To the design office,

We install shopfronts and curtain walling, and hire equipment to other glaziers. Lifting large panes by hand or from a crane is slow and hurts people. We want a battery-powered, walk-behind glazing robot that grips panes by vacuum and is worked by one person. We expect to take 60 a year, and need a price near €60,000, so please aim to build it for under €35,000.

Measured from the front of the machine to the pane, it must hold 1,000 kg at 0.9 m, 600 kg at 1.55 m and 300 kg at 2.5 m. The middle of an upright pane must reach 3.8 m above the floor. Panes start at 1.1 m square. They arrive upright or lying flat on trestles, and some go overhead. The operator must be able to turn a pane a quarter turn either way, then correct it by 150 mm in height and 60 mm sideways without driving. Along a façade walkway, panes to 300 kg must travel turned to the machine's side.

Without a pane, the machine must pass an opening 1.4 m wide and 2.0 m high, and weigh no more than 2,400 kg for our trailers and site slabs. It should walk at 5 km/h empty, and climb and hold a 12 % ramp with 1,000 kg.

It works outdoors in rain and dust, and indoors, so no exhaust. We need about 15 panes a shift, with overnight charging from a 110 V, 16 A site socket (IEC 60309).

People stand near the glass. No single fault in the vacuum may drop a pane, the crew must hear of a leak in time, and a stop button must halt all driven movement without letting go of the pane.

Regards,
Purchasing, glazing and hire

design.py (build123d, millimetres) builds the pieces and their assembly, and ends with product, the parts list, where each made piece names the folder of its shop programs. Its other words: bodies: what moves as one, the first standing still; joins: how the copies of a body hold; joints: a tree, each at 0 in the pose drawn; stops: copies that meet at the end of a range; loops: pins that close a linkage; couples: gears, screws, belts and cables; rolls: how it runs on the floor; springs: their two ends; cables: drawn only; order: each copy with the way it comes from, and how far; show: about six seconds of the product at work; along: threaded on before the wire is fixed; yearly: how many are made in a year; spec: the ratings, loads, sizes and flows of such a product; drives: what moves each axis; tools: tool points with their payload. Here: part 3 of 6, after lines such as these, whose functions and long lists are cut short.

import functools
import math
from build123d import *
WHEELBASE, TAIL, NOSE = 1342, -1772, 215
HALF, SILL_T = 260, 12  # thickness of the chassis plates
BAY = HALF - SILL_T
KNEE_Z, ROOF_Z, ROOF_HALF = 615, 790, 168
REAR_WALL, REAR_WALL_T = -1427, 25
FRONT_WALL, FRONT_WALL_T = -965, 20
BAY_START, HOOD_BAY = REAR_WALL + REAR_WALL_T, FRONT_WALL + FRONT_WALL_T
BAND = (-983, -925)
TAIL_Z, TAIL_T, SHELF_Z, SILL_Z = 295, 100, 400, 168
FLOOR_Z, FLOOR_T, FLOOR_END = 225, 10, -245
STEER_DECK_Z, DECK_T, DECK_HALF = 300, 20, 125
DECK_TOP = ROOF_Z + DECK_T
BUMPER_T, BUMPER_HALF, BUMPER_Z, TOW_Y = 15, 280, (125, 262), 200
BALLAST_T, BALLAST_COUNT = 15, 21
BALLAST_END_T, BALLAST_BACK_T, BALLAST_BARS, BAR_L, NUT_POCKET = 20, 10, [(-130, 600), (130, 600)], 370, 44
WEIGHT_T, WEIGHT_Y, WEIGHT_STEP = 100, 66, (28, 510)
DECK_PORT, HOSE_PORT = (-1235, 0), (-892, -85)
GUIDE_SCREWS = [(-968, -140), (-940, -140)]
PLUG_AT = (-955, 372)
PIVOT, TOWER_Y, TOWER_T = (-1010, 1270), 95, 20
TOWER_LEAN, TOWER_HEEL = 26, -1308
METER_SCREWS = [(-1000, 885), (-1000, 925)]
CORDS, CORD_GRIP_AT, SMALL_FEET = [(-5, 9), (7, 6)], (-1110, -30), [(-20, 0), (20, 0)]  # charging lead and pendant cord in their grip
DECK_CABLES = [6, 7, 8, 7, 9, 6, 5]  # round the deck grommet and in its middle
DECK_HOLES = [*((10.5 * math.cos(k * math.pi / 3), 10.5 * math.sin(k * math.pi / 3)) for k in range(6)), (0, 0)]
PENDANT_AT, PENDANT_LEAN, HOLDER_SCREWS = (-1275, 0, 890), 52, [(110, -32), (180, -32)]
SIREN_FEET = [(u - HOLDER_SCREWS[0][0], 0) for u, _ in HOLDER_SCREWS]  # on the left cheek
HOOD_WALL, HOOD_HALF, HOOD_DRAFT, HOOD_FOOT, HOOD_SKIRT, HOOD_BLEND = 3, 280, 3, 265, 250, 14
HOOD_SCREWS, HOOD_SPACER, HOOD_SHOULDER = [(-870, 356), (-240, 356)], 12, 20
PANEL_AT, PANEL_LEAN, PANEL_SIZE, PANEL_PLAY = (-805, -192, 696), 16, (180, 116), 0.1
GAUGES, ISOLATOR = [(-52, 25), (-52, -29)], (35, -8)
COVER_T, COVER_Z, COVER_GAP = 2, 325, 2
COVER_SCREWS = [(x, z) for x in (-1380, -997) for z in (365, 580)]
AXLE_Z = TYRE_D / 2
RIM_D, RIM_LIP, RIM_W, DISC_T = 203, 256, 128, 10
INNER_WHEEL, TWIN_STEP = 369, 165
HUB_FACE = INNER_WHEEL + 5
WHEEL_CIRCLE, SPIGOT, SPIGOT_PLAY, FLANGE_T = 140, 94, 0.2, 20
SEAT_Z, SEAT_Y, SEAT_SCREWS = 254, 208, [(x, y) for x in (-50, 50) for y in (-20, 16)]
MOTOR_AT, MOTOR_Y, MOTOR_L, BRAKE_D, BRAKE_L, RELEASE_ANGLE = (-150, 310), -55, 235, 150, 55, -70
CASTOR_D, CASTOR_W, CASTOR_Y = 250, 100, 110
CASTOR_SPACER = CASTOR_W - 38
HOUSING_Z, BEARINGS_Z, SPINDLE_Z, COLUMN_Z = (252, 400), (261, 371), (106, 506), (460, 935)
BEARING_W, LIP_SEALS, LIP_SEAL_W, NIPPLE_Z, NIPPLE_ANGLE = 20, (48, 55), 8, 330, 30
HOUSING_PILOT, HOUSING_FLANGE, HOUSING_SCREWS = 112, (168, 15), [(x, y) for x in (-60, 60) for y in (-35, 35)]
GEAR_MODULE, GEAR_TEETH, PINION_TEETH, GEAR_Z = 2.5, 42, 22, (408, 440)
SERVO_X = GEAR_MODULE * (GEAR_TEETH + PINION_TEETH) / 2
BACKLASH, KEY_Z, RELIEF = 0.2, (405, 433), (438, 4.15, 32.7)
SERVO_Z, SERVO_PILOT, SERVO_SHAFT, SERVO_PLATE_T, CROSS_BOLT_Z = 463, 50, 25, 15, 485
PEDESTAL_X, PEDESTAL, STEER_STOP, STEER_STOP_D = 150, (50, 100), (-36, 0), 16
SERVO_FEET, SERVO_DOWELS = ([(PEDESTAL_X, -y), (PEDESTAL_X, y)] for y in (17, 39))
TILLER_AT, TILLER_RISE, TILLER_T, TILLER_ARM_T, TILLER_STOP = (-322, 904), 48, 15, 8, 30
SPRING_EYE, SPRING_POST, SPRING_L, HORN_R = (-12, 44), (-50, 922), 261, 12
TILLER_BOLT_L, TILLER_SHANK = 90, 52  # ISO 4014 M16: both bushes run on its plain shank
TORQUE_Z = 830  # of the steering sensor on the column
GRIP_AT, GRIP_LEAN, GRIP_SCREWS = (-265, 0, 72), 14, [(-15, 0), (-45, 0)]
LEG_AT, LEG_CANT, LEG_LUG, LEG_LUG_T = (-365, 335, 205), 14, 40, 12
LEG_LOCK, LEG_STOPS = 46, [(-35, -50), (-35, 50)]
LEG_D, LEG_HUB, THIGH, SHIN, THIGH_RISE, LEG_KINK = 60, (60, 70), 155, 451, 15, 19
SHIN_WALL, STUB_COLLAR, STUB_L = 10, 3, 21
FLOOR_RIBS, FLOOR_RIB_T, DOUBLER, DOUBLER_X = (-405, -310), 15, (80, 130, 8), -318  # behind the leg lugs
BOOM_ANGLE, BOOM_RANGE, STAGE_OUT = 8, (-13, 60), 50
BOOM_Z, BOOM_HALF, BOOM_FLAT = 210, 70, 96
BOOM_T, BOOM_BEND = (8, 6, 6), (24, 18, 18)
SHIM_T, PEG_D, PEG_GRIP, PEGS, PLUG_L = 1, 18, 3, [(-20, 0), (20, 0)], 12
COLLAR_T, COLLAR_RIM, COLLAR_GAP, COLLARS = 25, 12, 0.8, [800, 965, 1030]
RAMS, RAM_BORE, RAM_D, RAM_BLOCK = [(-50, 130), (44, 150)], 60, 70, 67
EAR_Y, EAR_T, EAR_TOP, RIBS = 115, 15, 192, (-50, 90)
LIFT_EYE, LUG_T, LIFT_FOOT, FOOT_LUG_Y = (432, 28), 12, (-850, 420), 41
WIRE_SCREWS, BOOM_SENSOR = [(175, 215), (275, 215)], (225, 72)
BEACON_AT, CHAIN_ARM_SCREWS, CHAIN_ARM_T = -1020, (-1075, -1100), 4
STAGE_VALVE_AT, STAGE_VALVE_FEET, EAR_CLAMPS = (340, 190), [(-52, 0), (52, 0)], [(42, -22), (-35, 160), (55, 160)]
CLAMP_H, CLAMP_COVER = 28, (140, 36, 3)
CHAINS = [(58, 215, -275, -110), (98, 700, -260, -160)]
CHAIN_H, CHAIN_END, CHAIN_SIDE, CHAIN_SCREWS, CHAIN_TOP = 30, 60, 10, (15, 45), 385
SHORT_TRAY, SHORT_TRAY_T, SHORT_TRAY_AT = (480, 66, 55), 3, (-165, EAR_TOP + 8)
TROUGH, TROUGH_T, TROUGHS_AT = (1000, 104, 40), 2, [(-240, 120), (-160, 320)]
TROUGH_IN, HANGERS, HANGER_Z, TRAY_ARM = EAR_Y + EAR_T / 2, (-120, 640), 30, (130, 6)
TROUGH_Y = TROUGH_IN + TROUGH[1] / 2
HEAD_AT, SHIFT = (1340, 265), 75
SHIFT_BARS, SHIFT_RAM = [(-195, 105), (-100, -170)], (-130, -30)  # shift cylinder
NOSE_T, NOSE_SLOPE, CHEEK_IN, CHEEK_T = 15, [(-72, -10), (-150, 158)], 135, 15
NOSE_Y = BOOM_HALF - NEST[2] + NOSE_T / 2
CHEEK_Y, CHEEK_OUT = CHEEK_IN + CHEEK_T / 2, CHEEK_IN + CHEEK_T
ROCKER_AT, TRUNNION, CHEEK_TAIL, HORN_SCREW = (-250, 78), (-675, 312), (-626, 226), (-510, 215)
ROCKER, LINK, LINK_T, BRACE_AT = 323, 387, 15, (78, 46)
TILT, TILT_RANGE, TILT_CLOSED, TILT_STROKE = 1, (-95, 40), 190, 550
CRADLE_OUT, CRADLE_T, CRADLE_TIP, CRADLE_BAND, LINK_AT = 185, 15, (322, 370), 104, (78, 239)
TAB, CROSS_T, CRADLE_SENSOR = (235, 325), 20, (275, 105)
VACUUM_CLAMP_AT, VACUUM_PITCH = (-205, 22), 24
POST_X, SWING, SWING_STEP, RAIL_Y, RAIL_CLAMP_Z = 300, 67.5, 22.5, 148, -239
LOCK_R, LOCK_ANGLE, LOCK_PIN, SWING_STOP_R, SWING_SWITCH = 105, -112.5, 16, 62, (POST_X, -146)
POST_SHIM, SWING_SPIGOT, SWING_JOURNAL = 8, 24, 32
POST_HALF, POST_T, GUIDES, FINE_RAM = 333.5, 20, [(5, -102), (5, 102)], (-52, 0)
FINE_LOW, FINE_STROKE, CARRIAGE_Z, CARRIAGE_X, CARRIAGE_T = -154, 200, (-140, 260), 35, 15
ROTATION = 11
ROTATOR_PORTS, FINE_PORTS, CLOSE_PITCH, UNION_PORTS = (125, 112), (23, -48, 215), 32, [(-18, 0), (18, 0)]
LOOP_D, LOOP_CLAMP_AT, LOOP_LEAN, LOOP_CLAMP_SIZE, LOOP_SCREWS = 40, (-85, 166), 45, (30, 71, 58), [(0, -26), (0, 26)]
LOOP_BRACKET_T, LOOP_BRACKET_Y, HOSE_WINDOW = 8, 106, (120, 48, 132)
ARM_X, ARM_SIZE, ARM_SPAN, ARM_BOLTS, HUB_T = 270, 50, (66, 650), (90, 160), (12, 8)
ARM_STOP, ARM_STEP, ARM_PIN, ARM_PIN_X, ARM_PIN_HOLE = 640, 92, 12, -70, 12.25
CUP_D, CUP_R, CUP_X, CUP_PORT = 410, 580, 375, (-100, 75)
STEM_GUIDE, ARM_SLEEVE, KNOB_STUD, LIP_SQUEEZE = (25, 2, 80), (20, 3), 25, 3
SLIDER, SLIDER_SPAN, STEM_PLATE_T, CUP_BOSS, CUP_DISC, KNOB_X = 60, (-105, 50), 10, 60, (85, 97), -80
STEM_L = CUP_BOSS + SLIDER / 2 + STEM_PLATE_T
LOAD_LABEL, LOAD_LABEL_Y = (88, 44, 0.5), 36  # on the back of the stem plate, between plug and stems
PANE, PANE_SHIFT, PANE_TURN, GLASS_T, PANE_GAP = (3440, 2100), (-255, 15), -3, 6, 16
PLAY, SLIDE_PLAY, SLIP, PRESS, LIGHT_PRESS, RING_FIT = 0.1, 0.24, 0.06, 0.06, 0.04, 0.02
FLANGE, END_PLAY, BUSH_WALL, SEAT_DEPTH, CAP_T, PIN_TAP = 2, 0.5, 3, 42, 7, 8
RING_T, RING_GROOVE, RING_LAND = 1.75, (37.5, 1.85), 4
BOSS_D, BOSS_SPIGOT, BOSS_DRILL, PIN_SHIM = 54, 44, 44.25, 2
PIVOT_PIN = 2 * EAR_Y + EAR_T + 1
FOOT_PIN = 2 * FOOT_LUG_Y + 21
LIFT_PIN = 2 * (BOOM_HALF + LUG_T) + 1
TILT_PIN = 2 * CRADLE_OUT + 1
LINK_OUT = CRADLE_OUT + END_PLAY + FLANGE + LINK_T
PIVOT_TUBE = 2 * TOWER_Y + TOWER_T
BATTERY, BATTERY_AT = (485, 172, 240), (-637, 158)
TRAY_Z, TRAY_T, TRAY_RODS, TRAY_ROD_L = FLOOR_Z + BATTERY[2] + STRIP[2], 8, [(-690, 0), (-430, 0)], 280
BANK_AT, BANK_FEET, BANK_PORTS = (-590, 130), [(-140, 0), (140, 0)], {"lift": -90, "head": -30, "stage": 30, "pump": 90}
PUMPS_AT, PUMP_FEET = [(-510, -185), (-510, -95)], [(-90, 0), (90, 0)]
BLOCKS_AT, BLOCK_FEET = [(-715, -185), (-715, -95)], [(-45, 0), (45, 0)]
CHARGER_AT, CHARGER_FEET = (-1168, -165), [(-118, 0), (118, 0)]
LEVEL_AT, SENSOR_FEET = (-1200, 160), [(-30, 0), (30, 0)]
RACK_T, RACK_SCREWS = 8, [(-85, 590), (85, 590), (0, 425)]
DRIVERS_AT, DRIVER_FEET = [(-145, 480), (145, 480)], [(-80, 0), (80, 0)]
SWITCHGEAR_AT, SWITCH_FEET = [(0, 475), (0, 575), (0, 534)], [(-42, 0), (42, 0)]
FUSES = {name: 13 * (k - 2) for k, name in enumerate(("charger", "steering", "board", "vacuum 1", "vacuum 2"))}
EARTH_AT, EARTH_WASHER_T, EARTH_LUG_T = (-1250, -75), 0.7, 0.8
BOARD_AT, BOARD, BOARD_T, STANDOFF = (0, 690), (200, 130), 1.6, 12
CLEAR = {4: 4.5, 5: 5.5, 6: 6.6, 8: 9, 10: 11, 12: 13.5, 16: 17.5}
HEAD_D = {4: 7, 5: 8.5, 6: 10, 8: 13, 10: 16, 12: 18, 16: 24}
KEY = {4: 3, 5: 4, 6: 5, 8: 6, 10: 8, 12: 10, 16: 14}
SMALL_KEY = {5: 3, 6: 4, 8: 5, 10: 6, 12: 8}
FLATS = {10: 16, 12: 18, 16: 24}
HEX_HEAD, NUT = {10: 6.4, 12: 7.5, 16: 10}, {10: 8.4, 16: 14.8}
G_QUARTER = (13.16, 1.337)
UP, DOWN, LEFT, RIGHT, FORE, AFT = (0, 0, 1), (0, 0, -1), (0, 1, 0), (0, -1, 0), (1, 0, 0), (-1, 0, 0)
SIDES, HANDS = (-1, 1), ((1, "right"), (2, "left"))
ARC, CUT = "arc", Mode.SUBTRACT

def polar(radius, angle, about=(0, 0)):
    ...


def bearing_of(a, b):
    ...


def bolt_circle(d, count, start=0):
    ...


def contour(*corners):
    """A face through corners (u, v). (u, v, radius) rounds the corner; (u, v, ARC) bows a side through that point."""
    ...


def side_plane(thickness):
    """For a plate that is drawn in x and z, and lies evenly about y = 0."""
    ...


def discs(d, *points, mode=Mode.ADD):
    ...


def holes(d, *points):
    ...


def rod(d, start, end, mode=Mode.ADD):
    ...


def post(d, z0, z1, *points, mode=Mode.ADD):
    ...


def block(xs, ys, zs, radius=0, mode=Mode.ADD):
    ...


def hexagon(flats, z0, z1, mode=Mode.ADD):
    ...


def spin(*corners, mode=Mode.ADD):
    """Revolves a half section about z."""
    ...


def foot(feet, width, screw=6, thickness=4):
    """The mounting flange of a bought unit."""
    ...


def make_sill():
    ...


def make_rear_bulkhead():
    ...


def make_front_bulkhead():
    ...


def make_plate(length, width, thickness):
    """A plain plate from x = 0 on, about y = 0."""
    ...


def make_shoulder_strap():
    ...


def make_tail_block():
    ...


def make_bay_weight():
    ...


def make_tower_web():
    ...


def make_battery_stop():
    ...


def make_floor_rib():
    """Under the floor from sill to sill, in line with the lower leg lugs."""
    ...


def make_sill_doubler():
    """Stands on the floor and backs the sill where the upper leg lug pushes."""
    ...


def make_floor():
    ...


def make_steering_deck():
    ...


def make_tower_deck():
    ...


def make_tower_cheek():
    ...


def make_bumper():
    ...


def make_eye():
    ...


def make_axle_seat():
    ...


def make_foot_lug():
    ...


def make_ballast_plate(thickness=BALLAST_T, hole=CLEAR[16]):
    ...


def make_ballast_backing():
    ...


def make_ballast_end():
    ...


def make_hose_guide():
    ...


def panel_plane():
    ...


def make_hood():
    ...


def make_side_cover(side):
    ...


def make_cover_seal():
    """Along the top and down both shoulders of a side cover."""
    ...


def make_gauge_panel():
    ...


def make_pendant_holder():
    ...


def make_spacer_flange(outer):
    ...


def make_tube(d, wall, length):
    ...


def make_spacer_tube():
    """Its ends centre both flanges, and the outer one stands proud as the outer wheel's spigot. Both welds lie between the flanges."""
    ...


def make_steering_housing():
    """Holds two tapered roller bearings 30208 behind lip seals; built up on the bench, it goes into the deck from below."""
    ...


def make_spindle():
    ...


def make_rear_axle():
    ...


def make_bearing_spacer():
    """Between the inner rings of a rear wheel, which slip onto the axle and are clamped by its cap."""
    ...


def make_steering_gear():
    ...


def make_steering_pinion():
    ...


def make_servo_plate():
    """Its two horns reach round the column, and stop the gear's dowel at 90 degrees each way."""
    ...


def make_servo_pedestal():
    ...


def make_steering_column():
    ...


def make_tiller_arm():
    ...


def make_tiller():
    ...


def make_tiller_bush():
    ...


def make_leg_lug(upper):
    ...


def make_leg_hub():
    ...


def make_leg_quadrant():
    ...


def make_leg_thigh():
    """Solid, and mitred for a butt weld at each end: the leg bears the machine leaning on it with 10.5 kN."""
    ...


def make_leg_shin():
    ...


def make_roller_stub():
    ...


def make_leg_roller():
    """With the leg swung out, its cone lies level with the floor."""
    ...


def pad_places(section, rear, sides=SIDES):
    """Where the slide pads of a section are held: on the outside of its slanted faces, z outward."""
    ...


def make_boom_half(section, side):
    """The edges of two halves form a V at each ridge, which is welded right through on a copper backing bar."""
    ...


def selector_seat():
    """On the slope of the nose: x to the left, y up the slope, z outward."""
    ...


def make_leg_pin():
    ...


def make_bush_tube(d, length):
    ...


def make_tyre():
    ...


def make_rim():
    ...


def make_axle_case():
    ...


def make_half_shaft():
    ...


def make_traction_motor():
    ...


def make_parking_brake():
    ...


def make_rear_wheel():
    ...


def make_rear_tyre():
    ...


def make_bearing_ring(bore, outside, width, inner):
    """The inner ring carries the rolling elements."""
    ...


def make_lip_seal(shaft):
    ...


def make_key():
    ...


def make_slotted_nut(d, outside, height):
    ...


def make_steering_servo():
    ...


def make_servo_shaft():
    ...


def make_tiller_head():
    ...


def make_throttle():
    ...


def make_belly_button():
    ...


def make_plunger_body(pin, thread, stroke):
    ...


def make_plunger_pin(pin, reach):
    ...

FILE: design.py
def make_stage_valve():
    with BuildPart() as part:
        foot(STAGE_VALVE_FEET, 20)
        block((-42, 42), (-20, 20), (3, 64), 2)
        rod(34, (-24, 18, 22), (-24, 70, 22))
        post(16, 63, 70, (8, -9), (8, 9))
    return part.part


def make_hose_clamp(d=12, pitch=22):
    half = (pitch + d) / 2 + 3
    with BuildPart() as part:
        block((-15, 15), (-half, half), (0, CLAMP_H), 2)
        for side in SIDES:
            rod(d, (-16, side * pitch / 2, 15), (16, side * pitch / 2, 15), CUT)
        post(CLEAR[6], 0, CLAMP_H, mode=CUT)
    return part.part


def make_loop_clamp():
    length, width, height = LOOP_CLAMP_SIZE
    with BuildPart() as part:
        block((-length / 2, length / 2), (-width / 2, width / 2), (0, height), 2)
        rod(LOOP_D, (-length, 0, height / 2), (length, 0, height / 2), CUT)
        post(CLEAR[6], 0, height - 16, *LOOP_SCREWS, mode=CUT)
        post(6, 0, height, *LOOP_SCREWS, mode=CUT)
    return part.part


def make_chain_end(width):
    """From x = 0 on, about the middle of the chain, and tapped in both sides."""
    with BuildPart() as part:
        with BuildSketch(Plane.YZ):
            RectangleRounded(width, CHAIN_H, 4)
            RectangleRounded(width - 2 * CHAIN_SIDE, CHAIN_H - 10, 2, mode=CUT)
        extrude(amount=CHAIN_END)
        for x in CHAIN_SCREWS:
            rod(6, (x, -width, 0), (x, width, 0), CUT)
    return part.part


# Bought: vacuum

def make_vacuum_pump():
    with BuildPart() as part:
        foot(PUMP_FEET, 70)
        block((-78, -10), (-40, 40), (3, 100), 6)
        rod(66, (-12, 0, 42), (78, 0, 42))
        rod(10, (-76, 16, 85), (-92, 16, 85))
    return part.part


def make_vacuum_block():
    with BuildPart() as part:
        foot(BLOCK_FEET, 50)
        block((-34, 34), (-25, 25), (3, 100), 2)
        rod(30, (0, -24, 45), (0, -52, 45))
        rod(10, (32, 16, 85), (48, 16, 85))
        post(10, 99, 114, (-22, 0), (0, 0), (22, 0))
    return part.part


def make_distributor():
    with BuildPart() as part:
        foot([(-65, 0), (65, 0)], 30)
        block((-50, 50), (-15, 15), (3, 34), 2)
        for x in (-38, 38):
            rod(10, (x, -30, 20), (x, 30, 20))
        post(10, -20, 0, *UNION_PORTS)
    return part.part


def make_cup_elbow():
    with BuildPart() as part:
        post(G_QUARTER[0], -10, 0)
        hexagon(17, 0, 8)
        post(15, 8, 30)
        rod(10, (0, 0, 22), (-26, 0, 22))
        post(7, -10, 25, mode=CUT)
        rod(6, (0, 0, 22), (-26, 0, 22), CUT)
    return part.part


def make_cup_stem():
    with BuildPart() as part:
        spin((0, 14), (30, 14, 1.5), (30, 0), (20, 0), (20, -STEM_L), (16, -STEM_L), (16, -STEM_L - 22, 1), (0, -STEM_L - 22))
        hexagon(10, 7, 14, CUT)
    return part.part


def make_blanking_plug(d, head, length, squeeze=LIGHT_PRESS):
    with BuildPart() as part:
        spin((0, -length), (d + squeeze, -length, 1), (d + squeeze, 0), (head, 0), (head, 3, 1), (0, 3))
    return part.part


def make_load_label():
    return make_plate(*LOAD_LABEL)


def make_cup_spring():
    return make_tube(34, 3.5, STEM_L - STEM_PLATE_T)


def tiller_spring_ends():
    return SPRING_POST, (TILLER_AT[0] + SPRING_EYE[0], TILLER_AT[1] + SPRING_EYE[1])


def make_tiller_spring():
    return make_tube(28, 4, SPRING_L)  # its hooks go over the dowel and through the tiller's horn


def make_hand_knob():
    """Its tip bears on the arm and takes up the slider's play; the arm pin carries the pane."""
    with BuildPart() as part:
        with BuildSketch(Plane.XY.offset(14)):
            Circle(27)
            holes(16, *bolt_circle(62, 7))
        extrude(amount=16)
        spin((0, -KNOB_STUD), (12, -KNOB_STUD, 1), (12, 0), (22, 0), (22, 14), (0, 14))
    return part.part


def make_arm_pin():
    """Through both walls of slider and arm. Two balls lock it behind the slider until its button is pressed."""
    with BuildPart() as part:
        spin((0, -SLIDER - 9), (ARM_PIN, -SLIDER - 9, 1), (ARM_PIN, 0), (20, 0), (20, 5), (15, 8), (15, 20), (25, 24), (25, 28, 1), (9, 28), (9, 33, 1), (0, 33))
        with Locations(*((0, side * (ARM_PIN / 2 - 1.2), -SLIDER - 2) for side in SIDES)):
            Sphere(2)
    return part.part


def make_glass():
    with BuildPart() as part:
        with BuildSketch(Plane.YZ):
            Rectangle(*PANE)
        extrude(amount=GLASS_T)
    return part.part


def make_pane_edge():
    with BuildPart() as part:
        with BuildSketch(Plane.YZ):
            Rectangle(*PANE)
            Rectangle(PANE[0] - 36, PANE[1] - 36, mode=CUT)
        extrude(amount=PANE_GAP)
    return part.part


# Bought: electrics

def make_battery():
    length, width, height = BATTERY
    with BuildPart() as part:
        block((-length / 2, length / 2), (-width / 2, width / 2), (0, height), 5)
        post(18, height - 1, height + 16, (30 - length / 2, -50), (30 - length / 2, 50))
    return part.part


def make_charger():
    with BuildPart() as part:
        foot(CHARGER_FEET, 110)
        block((-105, 105), (-60, 60), (3, 62), 5)
        for k in range(7):
            block((-95, 95), (16 * k - 50, 16 * k - 46), (60, 76))
    return part.part


def make_motor_controller():
    with BuildPart() as part:
        foot(DRIVER_FEET, 120)
        block((-70, 70), (-58, 58), (3, 52), 6)
        for x in (-48, -16, 16, 48):
            block((x - 8, x + 8), (56, 72), (28, 40))
        block((-22, 22), (-68, -56), (18, 38))
    return part.part


def make_contactor():
    with BuildPart() as part:
        foot(SWITCH_FEET, 40)
        block((-28, 28), (-32, 32), (3, 62), 4)
        post(12, 60, 78, (-14, 12), (14, 12))
    return part.part


def make_main_fuse():
    with BuildPart() as part:
        foot(SWITCH_FEET, 30)
        block((-33, 33), (-15, 15), (3, 30), 3)
        post(12, 28, 44, (-22, 0), (22, 0))
    return part.part


def make_fuse_block():
    with BuildPart() as part:
        foot(SWITCH_FEET, 30)
        block((-33, 33), (-20, 20), (3, 24), 3)
        for x in FUSES.values():
            block((x - 3, x + 3), (-9.5, 9.5), (23, 36))
    return part.part


def make_cord_grip():
    with BuildPart() as part:
        foot(SMALL_FEET, 24)
        block((-13, 13), (-12, 12), (3, 32), 2)
        for x, d in CORDS:
            rod(d, (x, -13, 22), (x, 13, 22), CUT)
    return part.part


def make_earth_washer():
    # The teeth, which bite through the paint, are drawn pressed flat
    with BuildPart() as part:
        post(11, 0, EARTH_WASHER_T)
        post(6.4, 0, EARTH_WASHER_T, mode=CUT)
    return part.part


def make_earth_lug():
    with BuildPart() as part:
        post(11, 0, EARTH_LUG_T)
        block((0, 12), (-2, 2), (0, EARTH_LUG_T))
        rod(5, (9, 0, 2.6), (19, 0, 2.6))
        post(6.5, 0, EARTH_LUG_T, mode=CUT)
    return part.part


def make_board_spacer():
    with BuildPart() as part:
        hexagon(7, 0, STANDOFF)
        post(4, -6, 0)
        post(4, STANDOFF - 9, STANDOFF, mode=CUT)
    return part.part


@functools.cache
def make_sensor():
    with BuildPart() as part:
        foot(SENSOR_FEET, 36)
        block((-21, 21), (-18, 18), (3, 24), 3)
        rod(12, (0, 16, 14), (0, 30, 14))
    return part.part


def make_steering_sensor():
    """Four gauges at 45 degrees round the column read its twist alone: leaning on the tiller bends it, and cancels in their bridge."""
    with BuildPart() as part:
        spin((40.3, 0, 0.5), (60, 0, 2), (60, 28, 2), (40.3, 28, 0.5))
        rod(14, (0, 24, 14), (0, 36, 14))
    return part.part


def make_siren():
    middle = SIREN_FEET[1][0] / 2
    with BuildPart() as part:
        foot(SIREN_FEET, 30)
        block((middle - 28, middle + 28), (-40, 40), (3, 66), 5)
        with Locations((middle, 0, 66)):
            Cone(8, 23, 22, align=(Align.CENTER, Align.CENTER, Align.MAX), mode=CUT)  # horn
        rod(12, (middle, 38, 20), (middle, 48, 20))
    return part.part


def make_wire_sensor():
    with BuildPart() as part:
        foot([(-50, 0), (50, 0)], 70)
        block((-40, 40), (-40, 40), (3, 36), 8)
        rod(12, (38, -24, 20), (56, -24, 20))
        rod(12, (0, 38, 14), (0, 48, 14))
    return part.part


def make_meter_bracket():
    with BuildPart() as part:
        block((-38, 38), (-14, 106), (0, 4))
        block((-32, 32), (30, 100), (0, 4), mode=CUT)
        post(CLEAR[6], 0, 4, *SMALL_FEET, mode=CUT)
    return part.part


def make_hour_meter():
    bracket = make_meter_bracket()
    with BuildPart() as part:
        block((-36, 36), (26, 104), (-40, 10), 4)
        add(bracket, mode=CUT)  # held between bezel and case
        block((-18, 18), (44, 86), (8, 10), mode=CUT)  # display
        post(6, 10, 11.5, *((28 * i, 65 + 31 * k) for i in SIDES for k in SIDES))  # screws of the bezel
    return part.part


def make_stop_box():
    with BuildPart() as part:
        foot(SMALL_FEET, 36)
        block((-34, 34), (16, 84), (0, 52), 4)
    return part.part


def make_stop_button():
    with BuildPart() as part:
        spin((0, 0), (28, 0), (28, 12), (40, 14), (40, 24, 4), (0, 24))
    return part.part


def make_proximity_switch():
    """Set by its lock nut to stand 1.5 off the post plate."""
    with BuildPart() as part:
        post(12, -CROSS_T - 1, 25)
        hexagon(17, 0, 4)
    return part.part


def make_gauge():
    with BuildPart() as part:
        spin((0, -42), (10, -42), (10, -28), (40, -28), (40, 0), (48, 0), (48, 6, 2), (40, 6), (40, 4), (0, 4))
        block((-1, 1), (-4, 16), (4, 5))
        with PolarLocations(17, 9, -45, 303.75):
            with Locations((0, 0, 4)):
                Box(4, 0.8, 0.6, mode=CUT)
    return part.part


def make_isolator():
    """Its shoulder lies on the inside of the hood."""
    with BuildPart() as part:
        spin((0, -40), (56, -40, 4), (56, 0, 2), (22, 0), (22, 12), (10, 12), (10, 23), (0, 23))
        block((-18, 18), (-36, -20), (-38, -18), 2)  # plug of its two leads
    return part.part


def make_isolator_nut():
    with BuildPart() as part:
        spin((22, 0), (92, 0), (92, 2, 1), (22, 2))
        hexagon(30, 0, 5)
        post(22, 0, 5, mode=CUT)
    return part.part


def make_isolator_key():
    with BuildPart() as part:
        post(34, 0, 14)
        block((-7, 7), (-30, 30), (10, 34), 4)
        post(10, 0, 10, mode=CUT)
    return part.part


def make_pendant():
    with BuildPart() as part:
        block((0, 220), (-63, 63), (0, 38), 8)
        with BuildSketch(Plane.YZ.offset(12), Plane.YZ.offset(207)):  # seams of the end caps
            with Locations((0, 19)):
                Rectangle(130, 42)
                RectangleRounded(124, 36, 7, mode=CUT)
        extrude(amount=1, mode=CUT)
        post(18, 37, 40, *((x, y) for x in (35, 65, 95) for y in (-30, 30)), (185, -35))
        post(30, 37, 44, (145, 0))
        post(12, 43, 62, (145, 0))
        rod(14, (2, 20, 19), (-22, 20, 19))
    return part.part


def make_beacon_base():
    with BuildPart() as part:
        spin((0, -14), (8, -14, 0.6), (8, 0), (60, 0), (76, 10), (76, 30), (64, 30), (64, 38, 1), (0, 38))
    return part.part


def make_beacon_lens():
    with BuildPart() as part:
        with BuildSketch(Plane.XZ):
            add(contour((32, 0), (42, 0), (39, 44, 14), (0, 44), (0, 40), (32, 40, 10)))
        revolve(axis=Axis.Z)
        post(8, 6, 44, *bolt_circle(84, 12), mode=CUT)  # flutes
    return part.part


def make_plug_grip():
    with BuildPart() as part:
        spin((0, -35), (52, -35), (52, -12), (44, -12), (44, 12), (26, 42), (0, 42))
    return part.part


def make_plug_nose():
    with BuildPart() as part:
        # IEC 60309, 16 A
        spin((0, -35), (44, -35), (44, -72), (38, -72), (38, -40), (0, -40))
        post(5, -68, -40, *bolt_circle(17.5, 3))
    return part.part


def make_plug_clip():
    with BuildPart() as part:
        with BuildSketch(side_plane(18)):
            discs(49, (0, 31))
            add(contour((-10, 0), (10, 0), (10, 12), (-10, 12)))
            holes(44, (0, 31))
            add(contour((-18, 36), (18, 36), (18, 60), (-18, 60)), mode=CUT)
        extrude(amount=18)
        post(CLEAR[6], 0, 4, mode=CUT)
        post(12, 4, 14, mode=CUT)
    return part.part


def make_grommet(d, wall):
    with BuildPart() as part:
        spin((d - 8, -wall - 3), (d + 6, -wall - 3), (d + 6, -wall), (d, -wall), (d, 0), (d + 8, 0), (d + 8, 3, 1), (d - 8, 3))
    return part.part


def make_deck_grommet():
    with BuildPart() as part:
        add(make_grommet(40, DECK_T))
        post(34, -5, 3)
        for d, hole in zip(DECK_CABLES, DECK_HOLES):
            post(d, -5, 3, hole, mode=CUT)
    return part.part

def make_column_bush():
    with BuildPart() as part:
        spin((40.4, -DECK_T - 3), (45, -DECK_T - 3), (47.2, -DECK_T), (46, -DECK_T), (46, 0), (58, 0), (58, FLANGE), (40.4, FLANGE, 0.5))
        block((0, 30), (-2.5, 2.5), (-30, 10), mode=CUT)
    return part.part


def make_hood_spacer():
    return make_tube(22, 7, HOOD_SPACER)


def make_hood_washer():
    return make_tube(20, 6, HOOD_SHOULDER - HOOD_SPACER - HOOD_WALL)


def make_hood_screw():
    """Its shoulder seats on the sill, and its tip ends within it."""
    with BuildPart() as part:
        spin((0, 5.5), (13, 5.5, 0.6), (13, 0), (8, 0), (8, -HOOD_SHOULDER), (6, -HOOD_SHOULDER), (6, -HOOD_SHOULDER - 11, 0.6), (0, -HOOD_SHOULDER - 11))
        hexagon(4, 2.2, 5.5, CUT)
    return part.part


# Standard parts

def shank(d, length):
    spin((0, 0), (d, 0), (d, -length, 0.6), (0, -length))


@functools.cache
def make_cap_screw(d, length):
    with BuildPart() as part:
        spin((0, 0), (HEAD_D[d], 0), (HEAD_D[d], d, d / 10), (0, d))
        shank(d, length)
        hexagon(KEY[d], 0.45 * d, d, CUT)
    return part.part


@functools.cache
def make_button_screw(d, length):
    r, h = 4.75 if d == 5 else 0.875 * d, 0.55 * d
    with BuildPart() as part:
        revolve(Plane.XZ * contour((0, 0), (r, 0), (r, 0.15 * h), (0.76 * r, 0.66 * h, ARC), (0.42 * r, h), (0, h)), Axis.Z)
        shank(d, length)
        hexagon(SMALL_KEY[d], 0.4 * h, h, CUT)
    return part.part


@functools.cache
def make_sunk_screw(d, length):
    with BuildPart() as part:
        spin((0, 0), (2.24 * d, 0), (d, -0.62 * d), (d, -length, d / 10), (0, -length))
        hexagon(SMALL_KEY[d], -0.44 * d, 0, CUT)
    return part.part


@functools.cache
def make_hex_bolt(d, length):
    with BuildPart() as part:
        hexagon(FLATS[d], 0, HEX_HEAD[d])
        shank(d, length)
    return part.part


@functools.cache
def make_nut(d):
    """With a nylon insert."""
    with BuildPart() as part:
        hexagon(FLATS[d], 0, NUT[d])
        spin((0, NUT[d]), (0.94 * FLATS[d], NUT[d]), (0.8 * FLATS[d], NUT[d] + 0.3 * d), (0, NUT[d] + 0.3 * d))
        post(d, 0, 2 * d, mode=CUT)
    return part.part


@functools.cache
def make_stud(d, length):
    with BuildPart() as part:
        shank(d, length)
    return part.part


def make_grease_nipple():
    with BuildPart() as part:
        spin((0, -6), (6, -6, 0.6), (6, 3), (4.8, 6), (6.5, 8), (4, 10), (0, 10))
        hexagon(7, 0, 3)
    return part.part


def make_set_screw():
    with BuildPart() as part:
        shank(5, 10)
        hexagon(2.5, -3, 0, CUT)
    return part.part


def make_pad_plug():
    """Its end stands in the pad, and takes the pad's drag in shear."""
    with BuildPart() as part:
        spin((0, 4), (23, 4, 0.5), (23, 0), (PEG_D, 0), (PEG_D, -PLUG_L, 0.5), (0, -PLUG_L))
        hexagon(8, -3.5, 4, CUT)
    return part.part


def make_retaining_ring():
    """DIN 471 for a 40 shaft: widest at its back, with a lug for the pliers on each side of its gap."""
    bore = RING_GROOVE[0]
    lugs = [polar(bore / 2 + 3, 90 + side * 18) for side in SIDES]
    with BuildPart() as part:
        with BuildSketch():
            discs(bore + 6.8, (0, -1))
            discs(6.5, *lugs)
            holes(bore, (0, 0))
            holes(2.5, *lugs)
            Rectangle(8, bore, align=(Align.CENTER, Align.MIN), mode=CUT)
        extrude(amount=RING_T)
    return part.part


def make_washer(bore, outside, thickness):
    return make_tube(outside, (outside - bore) / 2, thickness)


@functools.cache
def make_dowel(d, length):
    with BuildPart() as part:
        spin((0, 0), (d, 0, d / 10), (d, length, d / 10), (0, length))
    return part.part



def facing(point, way):
    """A place whose z points that way."""
    return Plane(point, LEFT if abs(way[0]) == 1 else FORE, way).location


def across(point, y, side):
    """A place at (x, z) and y whose z points to that side."""
    return facing((point[0], y, point[1]), (0, side, 0))


def heading(a, b):
    """A place at (x, z) = a whose x points to b."""
    return Pos(a[0], 0, a[1]) * Rot(0, -bearing_of(a, b), 0)


def pair(frame, points, y, outward=1):
    """Places to the right and left of each point, z outward or inward."""
    return [frame * across(p, side * y, side * outward) for p in points for side in SIDES]


def on(frames, points, z=0):
    return [frame * Pos(x, y, z) for frame in frames for x, y in points]


def copies(piece, places):
    return [place * piece for place in places]


ALONG = Rot(0, 90, 0)
CHASSIS = Location()
STEER = Pos(-WHEELBASE, 0, 0)
TILLER = STEER * Pos(TILLER_AT[0], 0, TILLER_AT[1])
GRIP = TILLER * Pos(GRIP_AT) * Rot(0, GRIP_LEAN, 0)
PINION = STEER * Pos(SERVO_X, 0, 0) * Rot(0, 0, 180 / PINION_TEETH)
BOOM = Pos(PIVOT[0], 0, PIVOT[1]) * Rot(0, -BOOM_ANGLE, 0)
STAGES = [BOOM * Pos(k * STAGE_OUT, 0, BOOM_Z) for k in range(3)]
HEAD = BOOM * Pos(HEAD_AT[0] + 2 * STAGE_OUT, 0, HEAD_AT[1])
CRADLE = HEAD * Rot(0, -TILT, 0)
POST = CRADLE * Pos(POST_X, 0, POST_SHIM / 2) * Rot(0, 0, SWING)
CARRIAGE = POST * Pos(0, 0, FINE_LOW)
CROSS = CARRIAGE * Rot(ROTATION, 0, 0)
HUB = CROSS * facing((ARM_X, 0, 0), FORE) * Rot(0, 0, 45)
ARMS = [HUB * Rot(0, 0, 90 * k) for k in range(4)]
CUPS = [arm * Pos(CUP_R, 0, 0) for arm in ARMS]
SHEET = CROSS * Rot(PANE_TURN, 0, 0) * Pos(CUP_X, *PANE_SHIFT)

LIFT_TOP = polar(math.hypot(*LIFT_EYE), bearing_of((0, 0), LIFT_EYE) + BOOM_ANGLE, PIVOT)
LIFT_LENGTH = math.dist(LIFT_FOOT, LIFT_TOP)
LIFT_RAM = heading(LIFT_FOOT, LIFT_TOP) * ALONG
LIFT_EYES = [LIFT_RAM, LIFT_RAM * Pos(0, 0, LIFT_LENGTH)]
LINK_END = polar(math.hypot(*LINK_AT), bearing_of((0, 0), LINK_AT) + TILT)
KNEE_SPAN = math.dist(ROCKER_AT, LINK_END)
KNEE = polar(ROCKER, bearing_of(ROCKER_AT, LINK_END) + math.degrees(math.acos((ROCKER ** 2 + KNEE_SPAN ** 2 - LINK ** 2) / (2 * ROCKER * KNEE_SPAN))), ROCKER_AT)
TILT_LENGTH = math.dist(TRUNNION, KNEE)
TILT_RAM = HEAD * heading(TRUNNION, KNEE) * ALONG
ROCKERS, LINKS = HEAD * heading(ROCKER_AT, KNEE), HEAD * heading(KNEE, LINK_END)
STAGE_RAMS = [STAGES[k] * Pos(COLLARS[k], *RAMS[k]) * ALONG for k in range(2)]
STAGE_RODS = [STAGES[k + 1] * Pos(COLLARS[k + 1], *RAMS[k]) * ALONG for k in range(2)]
SHIFTER = HEAD * across(SHIFT_RAM, 0, 1)
GUIDE_TUBES = [HEAD * across(p, 0, 1) * Rot(0, 0, angle) for p, angle in zip(SHIFT_BARS, (-90, 0))]
SELECTOR = HEAD * selector_seat()
VACUUM_CLAMP = HEAD * across(VACUUM_CLAMP_AT, NOSE_Y + NOSE_T / 2, 1)
LOOP_CLAMP = CARRIAGE * across(LOOP_CLAMP_AT, LOOP_BRACKET_Y, -1) * Rot(0, 0, LOOP_LEAN - 90)
FINE = CARRIAGE * facing((*FINE_RAM, CARRIAGE_Z[1] - 25), DOWN)
SLEEVES = [place * Rot(0, 0, 180) for place in on([CARRIAGE], GUIDES, sum(CARRIAGE_Z) / 2)]
ROTATOR = CARRIAGE * facing((CARRIAGE_X + CARRIAGE_T, 0, 0), FORE)
CHAIN_ARM = STAGES[1] * Pos(COLLARS[1] + BEACON_AT, RAMS[1][0], RAMS[1][1] + RAM_BLOCK)
BEACON = CHAIN_ARM * Pos(0, 0, CHAIN_ARM_T)
STAGE_VALVE = BOOM * across(STAGE_VALVE_AT, -BOOM_HALF - LUG_T, -1) * Rot(0, 0, 90)
CLAMPS = [*(BOOM * across(p, -EAR_Y - EAR_T / 2, -1) * Rot(0, 0, angle) for p, angle in zip(EAR_CLAMPS, (135, 0, 0))),
          *(POST * facing((-25, side * RAIL_Y, RAIL_CLAMP_Z), AFT) for side in SIDES)]
CHAIN_Y = [SHORT_TRAY_T + CHAINS[0][0] / 2 - BOOM_HALF - LUG_T - SHORT_TRAY[1], TROUGH_IN + TROUGH[1] - TROUGH_T - CHAINS[1][0] / 2]
CHAIN_Z = [(SHORT_TRAY_AT[1] + SHORT_TRAY_T + CHAIN_H / 2, CHAIN_TOP), [z + TROUGH_T + CHAIN_H / 2 for _, z in TROUGHS_AT]]
CHAIN_ENDS = [[BOOM * Pos(x, CHAIN_Y[k], z) for x, z in zip((start, end + (k + 1) * STAGE_OUT), CHAIN_Z[k])] for k, (_, start, _, end) in enumerate(CHAINS)]
SWING_LOCK, STRAIGHT_SWITCH = on([CRADLE], [polar(LOCK_R, LOCK_ANGLE, (POST_X, 0)), SWING_SWITCH], CRADLE_TIP[1] + CROSS_T / 2)
DISTRIBUTOR = HUB * Pos(0, 0, ARM_SIZE / 2 + HUB_T[1]) * Rot(0, 0, 45)

HUBS = pair(CHASSIS, [(0, AXLE_Z)], 0)
WHEELS = [hub * Pos(0, 0, INNER_WHEEL + k * TWIN_STEP) * Rot(0, 0, 36 * k) for hub in HUBS for k in range(2)]
CASTORS = pair(STEER, [(0, CASTOR_D / 2)], CASTOR_Y)
CASTOR_BEARINGS = [castor * Pos(0, 0, z) for castor in CASTORS for z in (2 - CASTOR_W / 2, CASTOR_W / 2 - 19)]
SPINDLE_BEARINGS = [STEER * Pos(0, 0, z) for z in BEARINGS_Z]
LEGS = [Pos(LEG_AT[0], side * LEG_AT[1], LEG_AT[2]) * Rot(-side * LEG_CANT, 0, 0) for side in SIDES]
LEG_FLIPS = [Rot(0, 0, 0), Rot(180, 0, 0)]
THIGHS = [leg * Pos(-LEG_HUB[0] / 2, 0, -8) * Rot(0, THIGH_RISE - 90, 0) for leg in LEGS]
SHINS = [thigh * Pos(0, 0, THIGH) * Rot(0, -LEG_KINK, 0) for thigh in THIGHS]
ROLLERS = on(SHINS, [(0, 0)], SHIN + STUB_COLLAR)
LEG_LOCKS = on(LEGS, [(LEG_LOCK, 0)], LEG_LUG + LEG_LUG_T)

PANEL = panel_plane().location
SWITCH = PANEL * Pos(*ISOLATOR, -HOOD_WALL - PANEL_PLAY)
HOLDER = Pos(PENDANT_AT) * Rot(0, -PENDANT_LEAN, 0)
PENDANT = HOLDER * Pos(-4, -TOWER_Y - TOWER_T / 2 - 74, 0)
METER, STOP_BOX = (place * Rot(0, 0, 90) for place in pair(CHASSIS, [(METER_SCREWS[0][0], METER_SCREWS[0][1] + 20)], TOWER_Y + TOWER_T / 2))
CORD_GRIP = Pos(*CORD_GRIP_AT, DECK_TOP) * Rot(0, 0, 90)
PLUG = Pos(PLUG_AT[0], -HALF - 31, PLUG_AT[1])
RACK = Plane((FRONT_WALL, 0, 0), RIGHT, AFT).location
DRIVERS = on([RACK], DRIVERS_AT, RACK_T)
CONTACTOR, FUSE, FUSE_BLOCK = on([RACK], SWITCHGEAR_AT, RACK_T)
PCB = RACK * Pos(*BOARD_AT, RACK_T + STANDOFF)
TRAY = Pos(0, 0, TRAY_Z + TRAY_T)
BANK, PUMPS, BLOCKS = TRAY * Pos(BANK_AT), on([TRAY], PUMPS_AT), on([TRAY], BLOCKS_AT)
CHARGER, LEVEL = on([CHASSIS], [CHARGER_AT, LEVEL_AT], STEER_DECK_Z)
SENSORS = [LEVEL, BOOM * across(BOOM_SENSOR, BOOM_HALF + LUG_T, 1) * Rot(0, 0, 180), CRADLE * Pos(*CRADLE_SENSOR, CRADLE_TIP[1] + CROSS_T / 2)]
TORQUE_SENSOR = STEER * Pos(0, 0, TORQUE_Z) * Rot(0, 0, 90)
SIREN = HOLDER * across(HOLDER_SCREWS[0], TOWER_Y + TOWER_T / 2, 1)
WIRE_SENSOR = BOOM * across((WIRE_SCREWS[0][0] + 50, WIRE_SCREWS[0][1]), BOOM_HALF + LUG_T, 1)
PAD_SEATS = [STAGES[k] * place for k in (0, 1) for place in pad_places(k, False)]
PADS = [*(seat * Pos(0, 0, -BOOM_T[k // 4]) * Rot(180, 0, 0) for k, seat in enumerate(PAD_SEATS)), *(STAGES[k] * place for k in (1, 2) for place in pad_places(k, True))]
PLUG_RING_T = BOOM_T[0] - BOOM_T[1]

MAIN_PINS = [(CHASSIS, LIFT_FOOT, FOOT_PIN, -90), (BOOM, (0, 0), PIVOT_PIN, -90), (BOOM, LIFT_EYE, LIFT_PIN, 180), (CRADLE, (0, 0), TILT_PIN, 90)]
FLAGS = [frame * across(p, length / 2, 1) * Rot(0, 0, angle) for frame, p, length, angle in MAIN_PINS]
LARGE_CAPS = [*(frame * across(p, -length / 2, -1) for frame, p, length, _ in MAIN_PINS), *pair(HEAD, SHIFT_BARS, CHEEK_OUT)]
LINK_CAPS = [*pair(HEAD, [ROCKER_AT], CRADLE_OUT + END_PLAY + PIN_SHIM), *pair(HEAD, [KNEE, LINK_END], LINK_OUT + END_PLAY + PIN_SHIM)]
SMALL_CAPS = [*(castor * Pos(0, 0, CASTOR_W / 2 - 2) for castor in CASTORS), *(leg * facing((0, 0, -LEG_LUG - LEG_LUG_T - END_PLAY), DOWN) for leg in LEGS),
              *pair(HEAD, [CHEEK_TAIL], CHEEK_OUT), *LINK_CAPS,
              *(POST * facing((0, 0, end * POST_HALF), (0, 0, -end)) for end in SIDES), *on(ROLLERS, [(0, 0)], STUB_L)]

if __name__ == "__main__":
    shoulder = bearing_of((HALF, KNEE_Z), (ROOF_HALF, ROOF_Z))
    assembly = Compound(children=[
        *copies(make_sill(), [Pos(0, side * (HALF - SILL_T / 2), 0) for side in SIDES]),  # Sill
        Pos(REAR_WALL, 0, 0) * make_rear_bulkhead(),  # Rear bulkhead-1
        Pos(FRONT_WALL, 0, 0) * make_front_bulkhead(),  # Front bulkhead-1
        *copies(make_shoulder_strap(), [Pos(sum(BAND) / 2, side * HALF, KNEE_Z) * Rot(0, 0, side * 90) * Rot(0, -shoulder, 0) for side in SIDES]),  # Shoulder strap
        Pos(TAIL, 0, SHELF_Z - TAIL_T) * make_tail_block(),  # Tail block-1
        *copies(make_bay_weight(), [Pos(BAY_START + WEIGHT_T / 2, 0, 0) * Rot(0, 0, 90 - side * 90) for side in SIDES]),  # Bay weight
        Pos(0, 0, FLOOR_Z - FLOOR_T) * make_floor(),  # Floor-1
        *copies(make_floor_rib(), [Plane((x - FLOOR_RIB_T / 2, 0, SILL_Z), UP, FORE).location for x in FLOOR_RIBS]),  # Floor rib
        *copies(make_sill_doubler(), [Plane((DOUBLER_X, side * BAY, FLOOR_Z), UP, (0, -side, 0)).location for side in SIDES]),  # Sill doubler
        *copies(make_battery_stop(), [Plane((BATTERY_AT[0] + end * (BATTERY[0] / 2 + 1), side * BATTERY_AT[1], FLOOR_Z), UP, (end, 0, 0)).location
                                      for end in SIDES for side in SIDES]
                + [Plane((BATTERY_AT[0], side * (BATTERY_AT[1] - BATTERY[1] / 2 - 1), FLOOR_Z), UP, (0, -side, 0)).location for side in SIDES]),  # Battery stop
        Pos(0, 0, STEER_DECK_Z - DECK_T) * make_steering_deck(),  # Steering deck-1
        STEER * make_steering_housing(),  # Steering housing-1
        Pos(0, 0, ROOF_Z) * make_tower_deck(),  # Tower deck-1
        *copies(make_tower_cheek(), [Pos(0, side * TOWER_Y, 0) for side in SIDES]),  # Tower cheek
        *copies(make_tower_web(), [Pos(PIVOT[0] + 57, 0, DECK_TOP) * Rot(0, -90, 0), Pos(TOWER_HEEL + 32, 0, DECK_TOP) * Rot(0, TOWER_LEAN - 90, 0)]),  # Tower web
        across(PIVOT, 0, 1) * make_bush_tube(70, PIVOT_TUBE),  # Pivot tube-1
        Pos(NOSE, 0, 0) * make_bumper(),  # Bumper-1
        *copies(make_eye(), [*(Pos(NOSE + BUMPER_T, side * TOW_Y, 212) for side in SIDES), *(Pos(-982, side * (TOWER_Y + TOWER_T / 2), 1075) * Rot(0, 0, side * 90) for side in SIDES)]),  # Lashing eye
        *copies(make_axle_seat(), [Pos(0, side * SEAT_Y, SEAT_Z) * Rot(0, 0, 90 - side * 90) for side in SIDES]),  # Axle seat
        *copies(make_foot_lug(), [Pos(0, side * FOOT_LUG_Y, 0) for side in SIDES]),  # Foot lug
        *copies(make_leg_lug(True), [leg * Pos(0, 0, LEG_LUG + LEG_LUG_T / 2) * flip for leg, flip in zip(LEGS, LEG_FLIPS)]),  # Upper leg lug
        *copies(make_leg_lug(False), [leg * Pos(0, 0, -LEG_LUG - LEG_LUG_T / 2) * flip for leg, flip in zip(LEGS, LEG_FLIPS)]),  # Lower leg lug
        *copies(make_ballast_plate(), [Pos(REAR_WALL - BALLAST_T * (k + 1), 0, 0) for k in range(BALLAST_COUNT)]),  # Ballast plate
        Pos(TAIL, 0, 0) * make_ballast_end(),  # Ballast end-1
        Pos(TAIL + BALLAST_END_T, 0, 0) * make_ballast_backing(),  # Ballast backing-1
        *copies(make_stud(16, BAR_L), [facing((TAIL, y, z), AFT) for y, z in BALLAST_BARS]),  # Ballast bar
        *copies(make_nut(16), [facing((TAIL + BALLAST_END_T, y, z), AFT) for y, z in BALLAST_BARS]),  # Ballast nut

        CHASSIS * make_hood(),  # Hood-1
        *copies(make_hood_spacer(), pair(CHASSIS, HOOD_SCREWS, HALF)),  # Hood spacer
        *copies(make_hood_washer(), pair(CHASSIS, HOOD_SCREWS, HALF + HOOD_SPACER + HOOD_WALL)),  # Hood washer
        *copies(make_hood_screw(), pair(CHASSIS, HOOD_SCREWS, HALF + HOOD_SHOULDER)),  # Hood screw
        CHASSIS * make_side_cover(-1),  # Right cover-1
        CHASSIS * make_side_cover(1),  # Left cover-1
        *copies(make_cover_seal(), [Pos((BAY_START + BAND[0]) / 2, 0, 0) * Rot(0, 0, 90 - side * 90) for side in SIDES]),  # Cover seal
        *copies(make_button_screw(6, 12), pair(CHASSIS, COVER_SCREWS, HALF + COVER_T)),  # Cover screw
        PANEL * make_gauge_panel(),  # Gauge panel-1
        *copies(make_slotted_nut(40, 50, 6), [PANEL * facing((x, y, -HOOD_WALL - PANEL_PLAY), DOWN) for x, y in GAUGES]),  # Gauge nut
        PANEL * Pos(*ISOLATOR, 3) * make_isolator_nut(),  # Isolator nut-1
        *copies(make_gauge(), on([PANEL], GAUGES, 3)),  # Vacuum gauge
        SWITCH * make_isolator(),  # Isolator-1
        SWITCH * Pos(0, 0, 13) * make_isolator_key(),  # Isolator key-1
        Pos(0, 0, DECK_TOP) * make_hose_guide(),  # Hose guide-1
        Pos(*DECK_PORT, DECK_TOP) * make_deck_grommet(),  # Deck grommet-1
        *copies(make_grommet(54, 4), [Pos(*HOSE_PORT, DECK_TOP + 4), *(BOOM * facing((x, TROUGH_Y, HANGER_Z), AFT) for x in HANGERS)]),  # Hose grommet
        HOLDER * make_pendant_holder(),  # Pendant holder-1
        PENDANT * make_pendant(),  # Pendant-1
        METER * make_hour_meter(),  # Battery meter-1
        METER * make_meter_bracket(),  # Meter bracket-1
        STOP_BOX * make_stop_box(),  # Stop box-1
        SIREN * make_siren(),  # Siren-1
        STOP_BOX * Pos(0, 50, 52) * make_stop_button(),  # Stop button-1
        PENDANT * Pos(185, 35, 38) * make_stop_button(),  # Pendant stop button-1
        across(PLUG_AT, -HALF, -1) * make_plug_clip(),  # Plug clip-1
        PLUG * make_plug_grip(),  # Charging plug-1
        PLUG * make_plug_nose(),  # Plug nose-1
        CORD_GRIP * make_cord_grip(),  # Cord grip-1
        *copies(make_button_screw(6, 12), [*on([CHASSIS], GUIDE_SCREWS, DECK_TOP + 4), *(HOLDER * across(p, -TOWER_Y - TOWER_T / 2 - 2, -1) for p in HOLDER_SCREWS),
                                           across(PLUG_AT, -HALF - 4, -1), *on([METER, STOP_BOX, CORD_GRIP], SMALL_FEET, 4)]),  # Fitting screw

        Pos(0, 0, AXLE_Z) * make_axle_case(),  # Axle case-1
        *copies(make_half_shaft(), HUBS),  # Half shaft
        across(MOTOR_AT, MOTOR_Y, 1) * make_traction_motor(),  # Traction motor-1
        across(MOTOR_AT, MOTOR_Y + MOTOR_L, 1) * make_parking_brake(),  # Parking brake-1
        *copies(make_cap_screw(12, 40), [facing((x, side * (SEAT_Y + y), AXLE_Z + 25), DOWN) for side in SIDES for x, y in SEAT_SCREWS]),  # Axle screw
        *copies(make_rim(), WHEELS),  # Rim
        *copies(make_tyre(), WHEELS),  # Tyre
        *copies(make_spacer_flange(False), on(HUBS, [(0, 0)], HUB_FACE + DISC_T)),  # Inner spacer flange
        *copies(make_spacer_flange(True), on(HUBS, [(0, 0)], HUB_FACE + TWIN_STEP - FLANGE_T)),  # Outer spacer flange
        *copies(make_spacer_tube(), on(HUBS, [(0, 0)], HUB_FACE + DISC_T + FLANGE_T)),  # Spacer tube
        *copies(make_cap_screw(16, 50), on(HUBS, bolt_circle(WHEEL_CIRCLE, 5), HUB_FACE + DISC_T + FLANGE_T)),  # Inner wheel bolt
        *copies(make_hex_bolt(16, 30), on(HUBS, bolt_circle(WHEEL_CIRCLE, 5, 36), HUB_FACE + TWIN_STEP + DISC_T)),  # Outer wheel bolt

        STEER * make_spindle(),  # Spindle-1
        STEER * across((0, CASTOR_D / 2), 0, 1) * make_rear_axle(),  # Rear axle-1
        *copies(make_rear_wheel(), CASTORS),  # Rear wheel
        *copies(make_rear_tyre(), CASTORS),  # Rear tyre
        *copies(make_bearing_ring(35, 72, 17, True), CASTOR_BEARINGS),  # Wheel bearing inner
        *copies(make_bearing_ring(35, 72, 17, False), CASTOR_BEARINGS),  # Wheel bearing outer
        *copies(make_bearing_spacer(), on(CASTORS, [(0, 0)], -CASTOR_SPACER / 2)),  # Bearing spacer
        *copies(make_bearing_ring(40, 80, 20, True), SPINDLE_BEARINGS),  # Spindle bearing inner
        *copies(make_bearing_ring(40, 80, 20, False), SPINDLE_BEARINGS),  # Spindle bearing outer
        STEER * Pos(0, 0, HOUSING_Z[0]) * make_lip_seal(LIP_SEALS[0]),  # Lower lip seal-1
        STEER * facing((0, 0, HOUSING_Z[1]), DOWN) * make_lip_seal(LIP_SEALS[1]),  # Upper lip seal-1
        *copies(make_sunk_screw(10, 30), [STEER * facing((x, y, STEER_DECK_Z - DECK_T - HOUSING_FLANGE[1]), DOWN) for x, y in HOUSING_SCREWS]),  # Housing screw
        STEER * Pos(15, 0, sum(KEY_Z) / 2) * make_key(),  # Gear key-1
        STEER * make_steering_gear(),  # Steering gear-1
        STEER * Pos(*STEER_STOP, GEAR_Z[0]) * make_dowel(STEER_STOP_D, 55),  # Steering stop-1
        STEER * Pos(0, 0, GEAR_Z[1]) * make_slotted_nut(35, 50, 12),  # Spindle nut-1
        PINION * make_steering_pinion(),  # Steering pinion-1
        PINION * facing((0, -22.49, GEAR_Z[1] + 4), RIGHT) * make_set_screw(),  # Pinion screw-1
        STEER * Pos(SERVO_X, 0, SERVO_Z) * make_steering_servo(),  # Steering servo-1
        PINION * Pos(0, 0, SERVO_Z) * make_servo_shaft(),  # Servo shaft-1
        STEER * Pos(0, 0, SERVO_Z - SERVO_PLATE_T) * make_servo_plate(),  # Servo plate-1
        STEER * Pos(PEDESTAL_X, 0, STEER_DECK_Z) * make_servo_pedestal(),  # Servo pedestal-1
        *copies(make_cap_screw(6, 25), [STEER * facing((SERVO_X + x, y, SERVO_Z - SERVO_PLATE_T), DOWN) for x, y in bolt_circle(76, 4, 45)]),  # Servo screw
        *copies(make_cap_screw(12, 45), [STEER * facing((x, y, STEER_DECK_Z - DECK_T), DOWN) for x, y in SERVO_FEET]),  # Servo foot bolt
        *copies(make_dowel(8, 40), on([STEER], SERVO_DOWELS, STEER_DECK_Z - DECK_T)),  # Servo dowel
        STEER * make_steering_column(),  # Steering column-1
        STEER * Pos(0, 0, DECK_TOP) * make_column_bush(),  # Column bush-1
        STEER * facing((20, 0, CROSS_BOLT_Z), FORE) * make_cap_screw(10, 40),  # Column bolt-1
        STEER * Pos(0, 0, COLUMN_Z[1]) * make_blanking_plug(30, 40, 12),  # Column plug-1
        *copies(make_tiller_arm(), [STEER * Pos(0, side * (20 + TILLER_ARM_T / 2), 0) for side in SIDES]),  # Tiller arm
        *copies(make_dowel(16, 55), [STEER * across(p, -27.5, 1) for p in (polar(TILLER_STOP, -60, TILLER_AT), SPRING_POST)]),  # Tiller dowel
        TILLER * make_tiller(),  # Tiller-1
        *copies(make_tiller_bush(), pair(TILLER, [(0, 0)], TILLER_T / 2, -1)),  # Tiller bush
        TILLER * across((0, 0), -20 - TILLER_ARM_T, -1) * make_hex_bolt(16, TILLER_BOLT_L),  # Tiller bolt-1
        TILLER * across((0, 0), 20 + TILLER_ARM_T, 1) * make_nut(16),  # Tiller nut-1
        STEER * heading(*tiller_spring_ends()) * Pos(10, 0, 0) * ALONG * make_tiller_spring(),  # Tiller spring-1
        GRIP * make_tiller_head(),  # Tiller head-1
        *copies(make_throttle(), [GRIP * Pos(-225, side * 69, 0) for side in SIDES]),  # Throttle
        GRIP * Pos(-262, 0, 0) * make_belly_button(),  # Belly button-1
        *copies(make_cap_screw(8, 50), [GRIP * across(p, -26, -1) for p in GRIP_SCREWS]),  # Tiller head screw
        TORQUE_SENSOR * make_steering_sensor(),  # Steering sensor-1

        *copies(make_leg_hub(), LEGS),  # Leg hub
        *copies(make_leg_quadrant(), [leg * Pos(0, 0, LEG_LUG - 5) * flip for leg, flip in zip(LEGS, LEG_FLIPS)]),  # Leg quadrant

        *copies(make_leg_thigh(), THIGHS),  # Leg thigh
        *copies(make_leg_shin(), SHINS),  # Leg shin
        *copies(make_roller_stub(), ROLLERS),  # Roller stub
        *copies(make_leg_roller(), ROLLERS),  # Leg roller
        *copies(make_leg_pin(), [leg * facing((0, 0, LEG_LUG + LEG_LUG_T), DOWN) for leg in LEGS]),  # Leg pin
        *copies(make_dowel(10, 20), on(LEGS, LEG_STOPS, LEG_LUG - 6)),  # Leg stop
        *copies(make_plunger_body(12, LEG_LUG_T, 10), LEG_LOCKS),  # Leg lock
        *copies(make_plunger_pin(12, LEG_LUG_T + 9), LEG_LOCKS),  # Leg lock pin

        STAGES[0] * make_boom_half(0, -1),  # Outer boom right-1
        STAGES[0] * make_boom_half(0, 1),  # Outer boom left-1
        STAGES[1] * make_boom_half(1, -1),  # Middle boom right-1
        STAGES[1] * make_boom_half(1, 1),  # Middle boom left-1
        STAGES[2] * make_boom_half(2, -1),  # Inner boom right-1
        STAGES[2] * make_boom_half(2, 1),  # Inner boom left-1
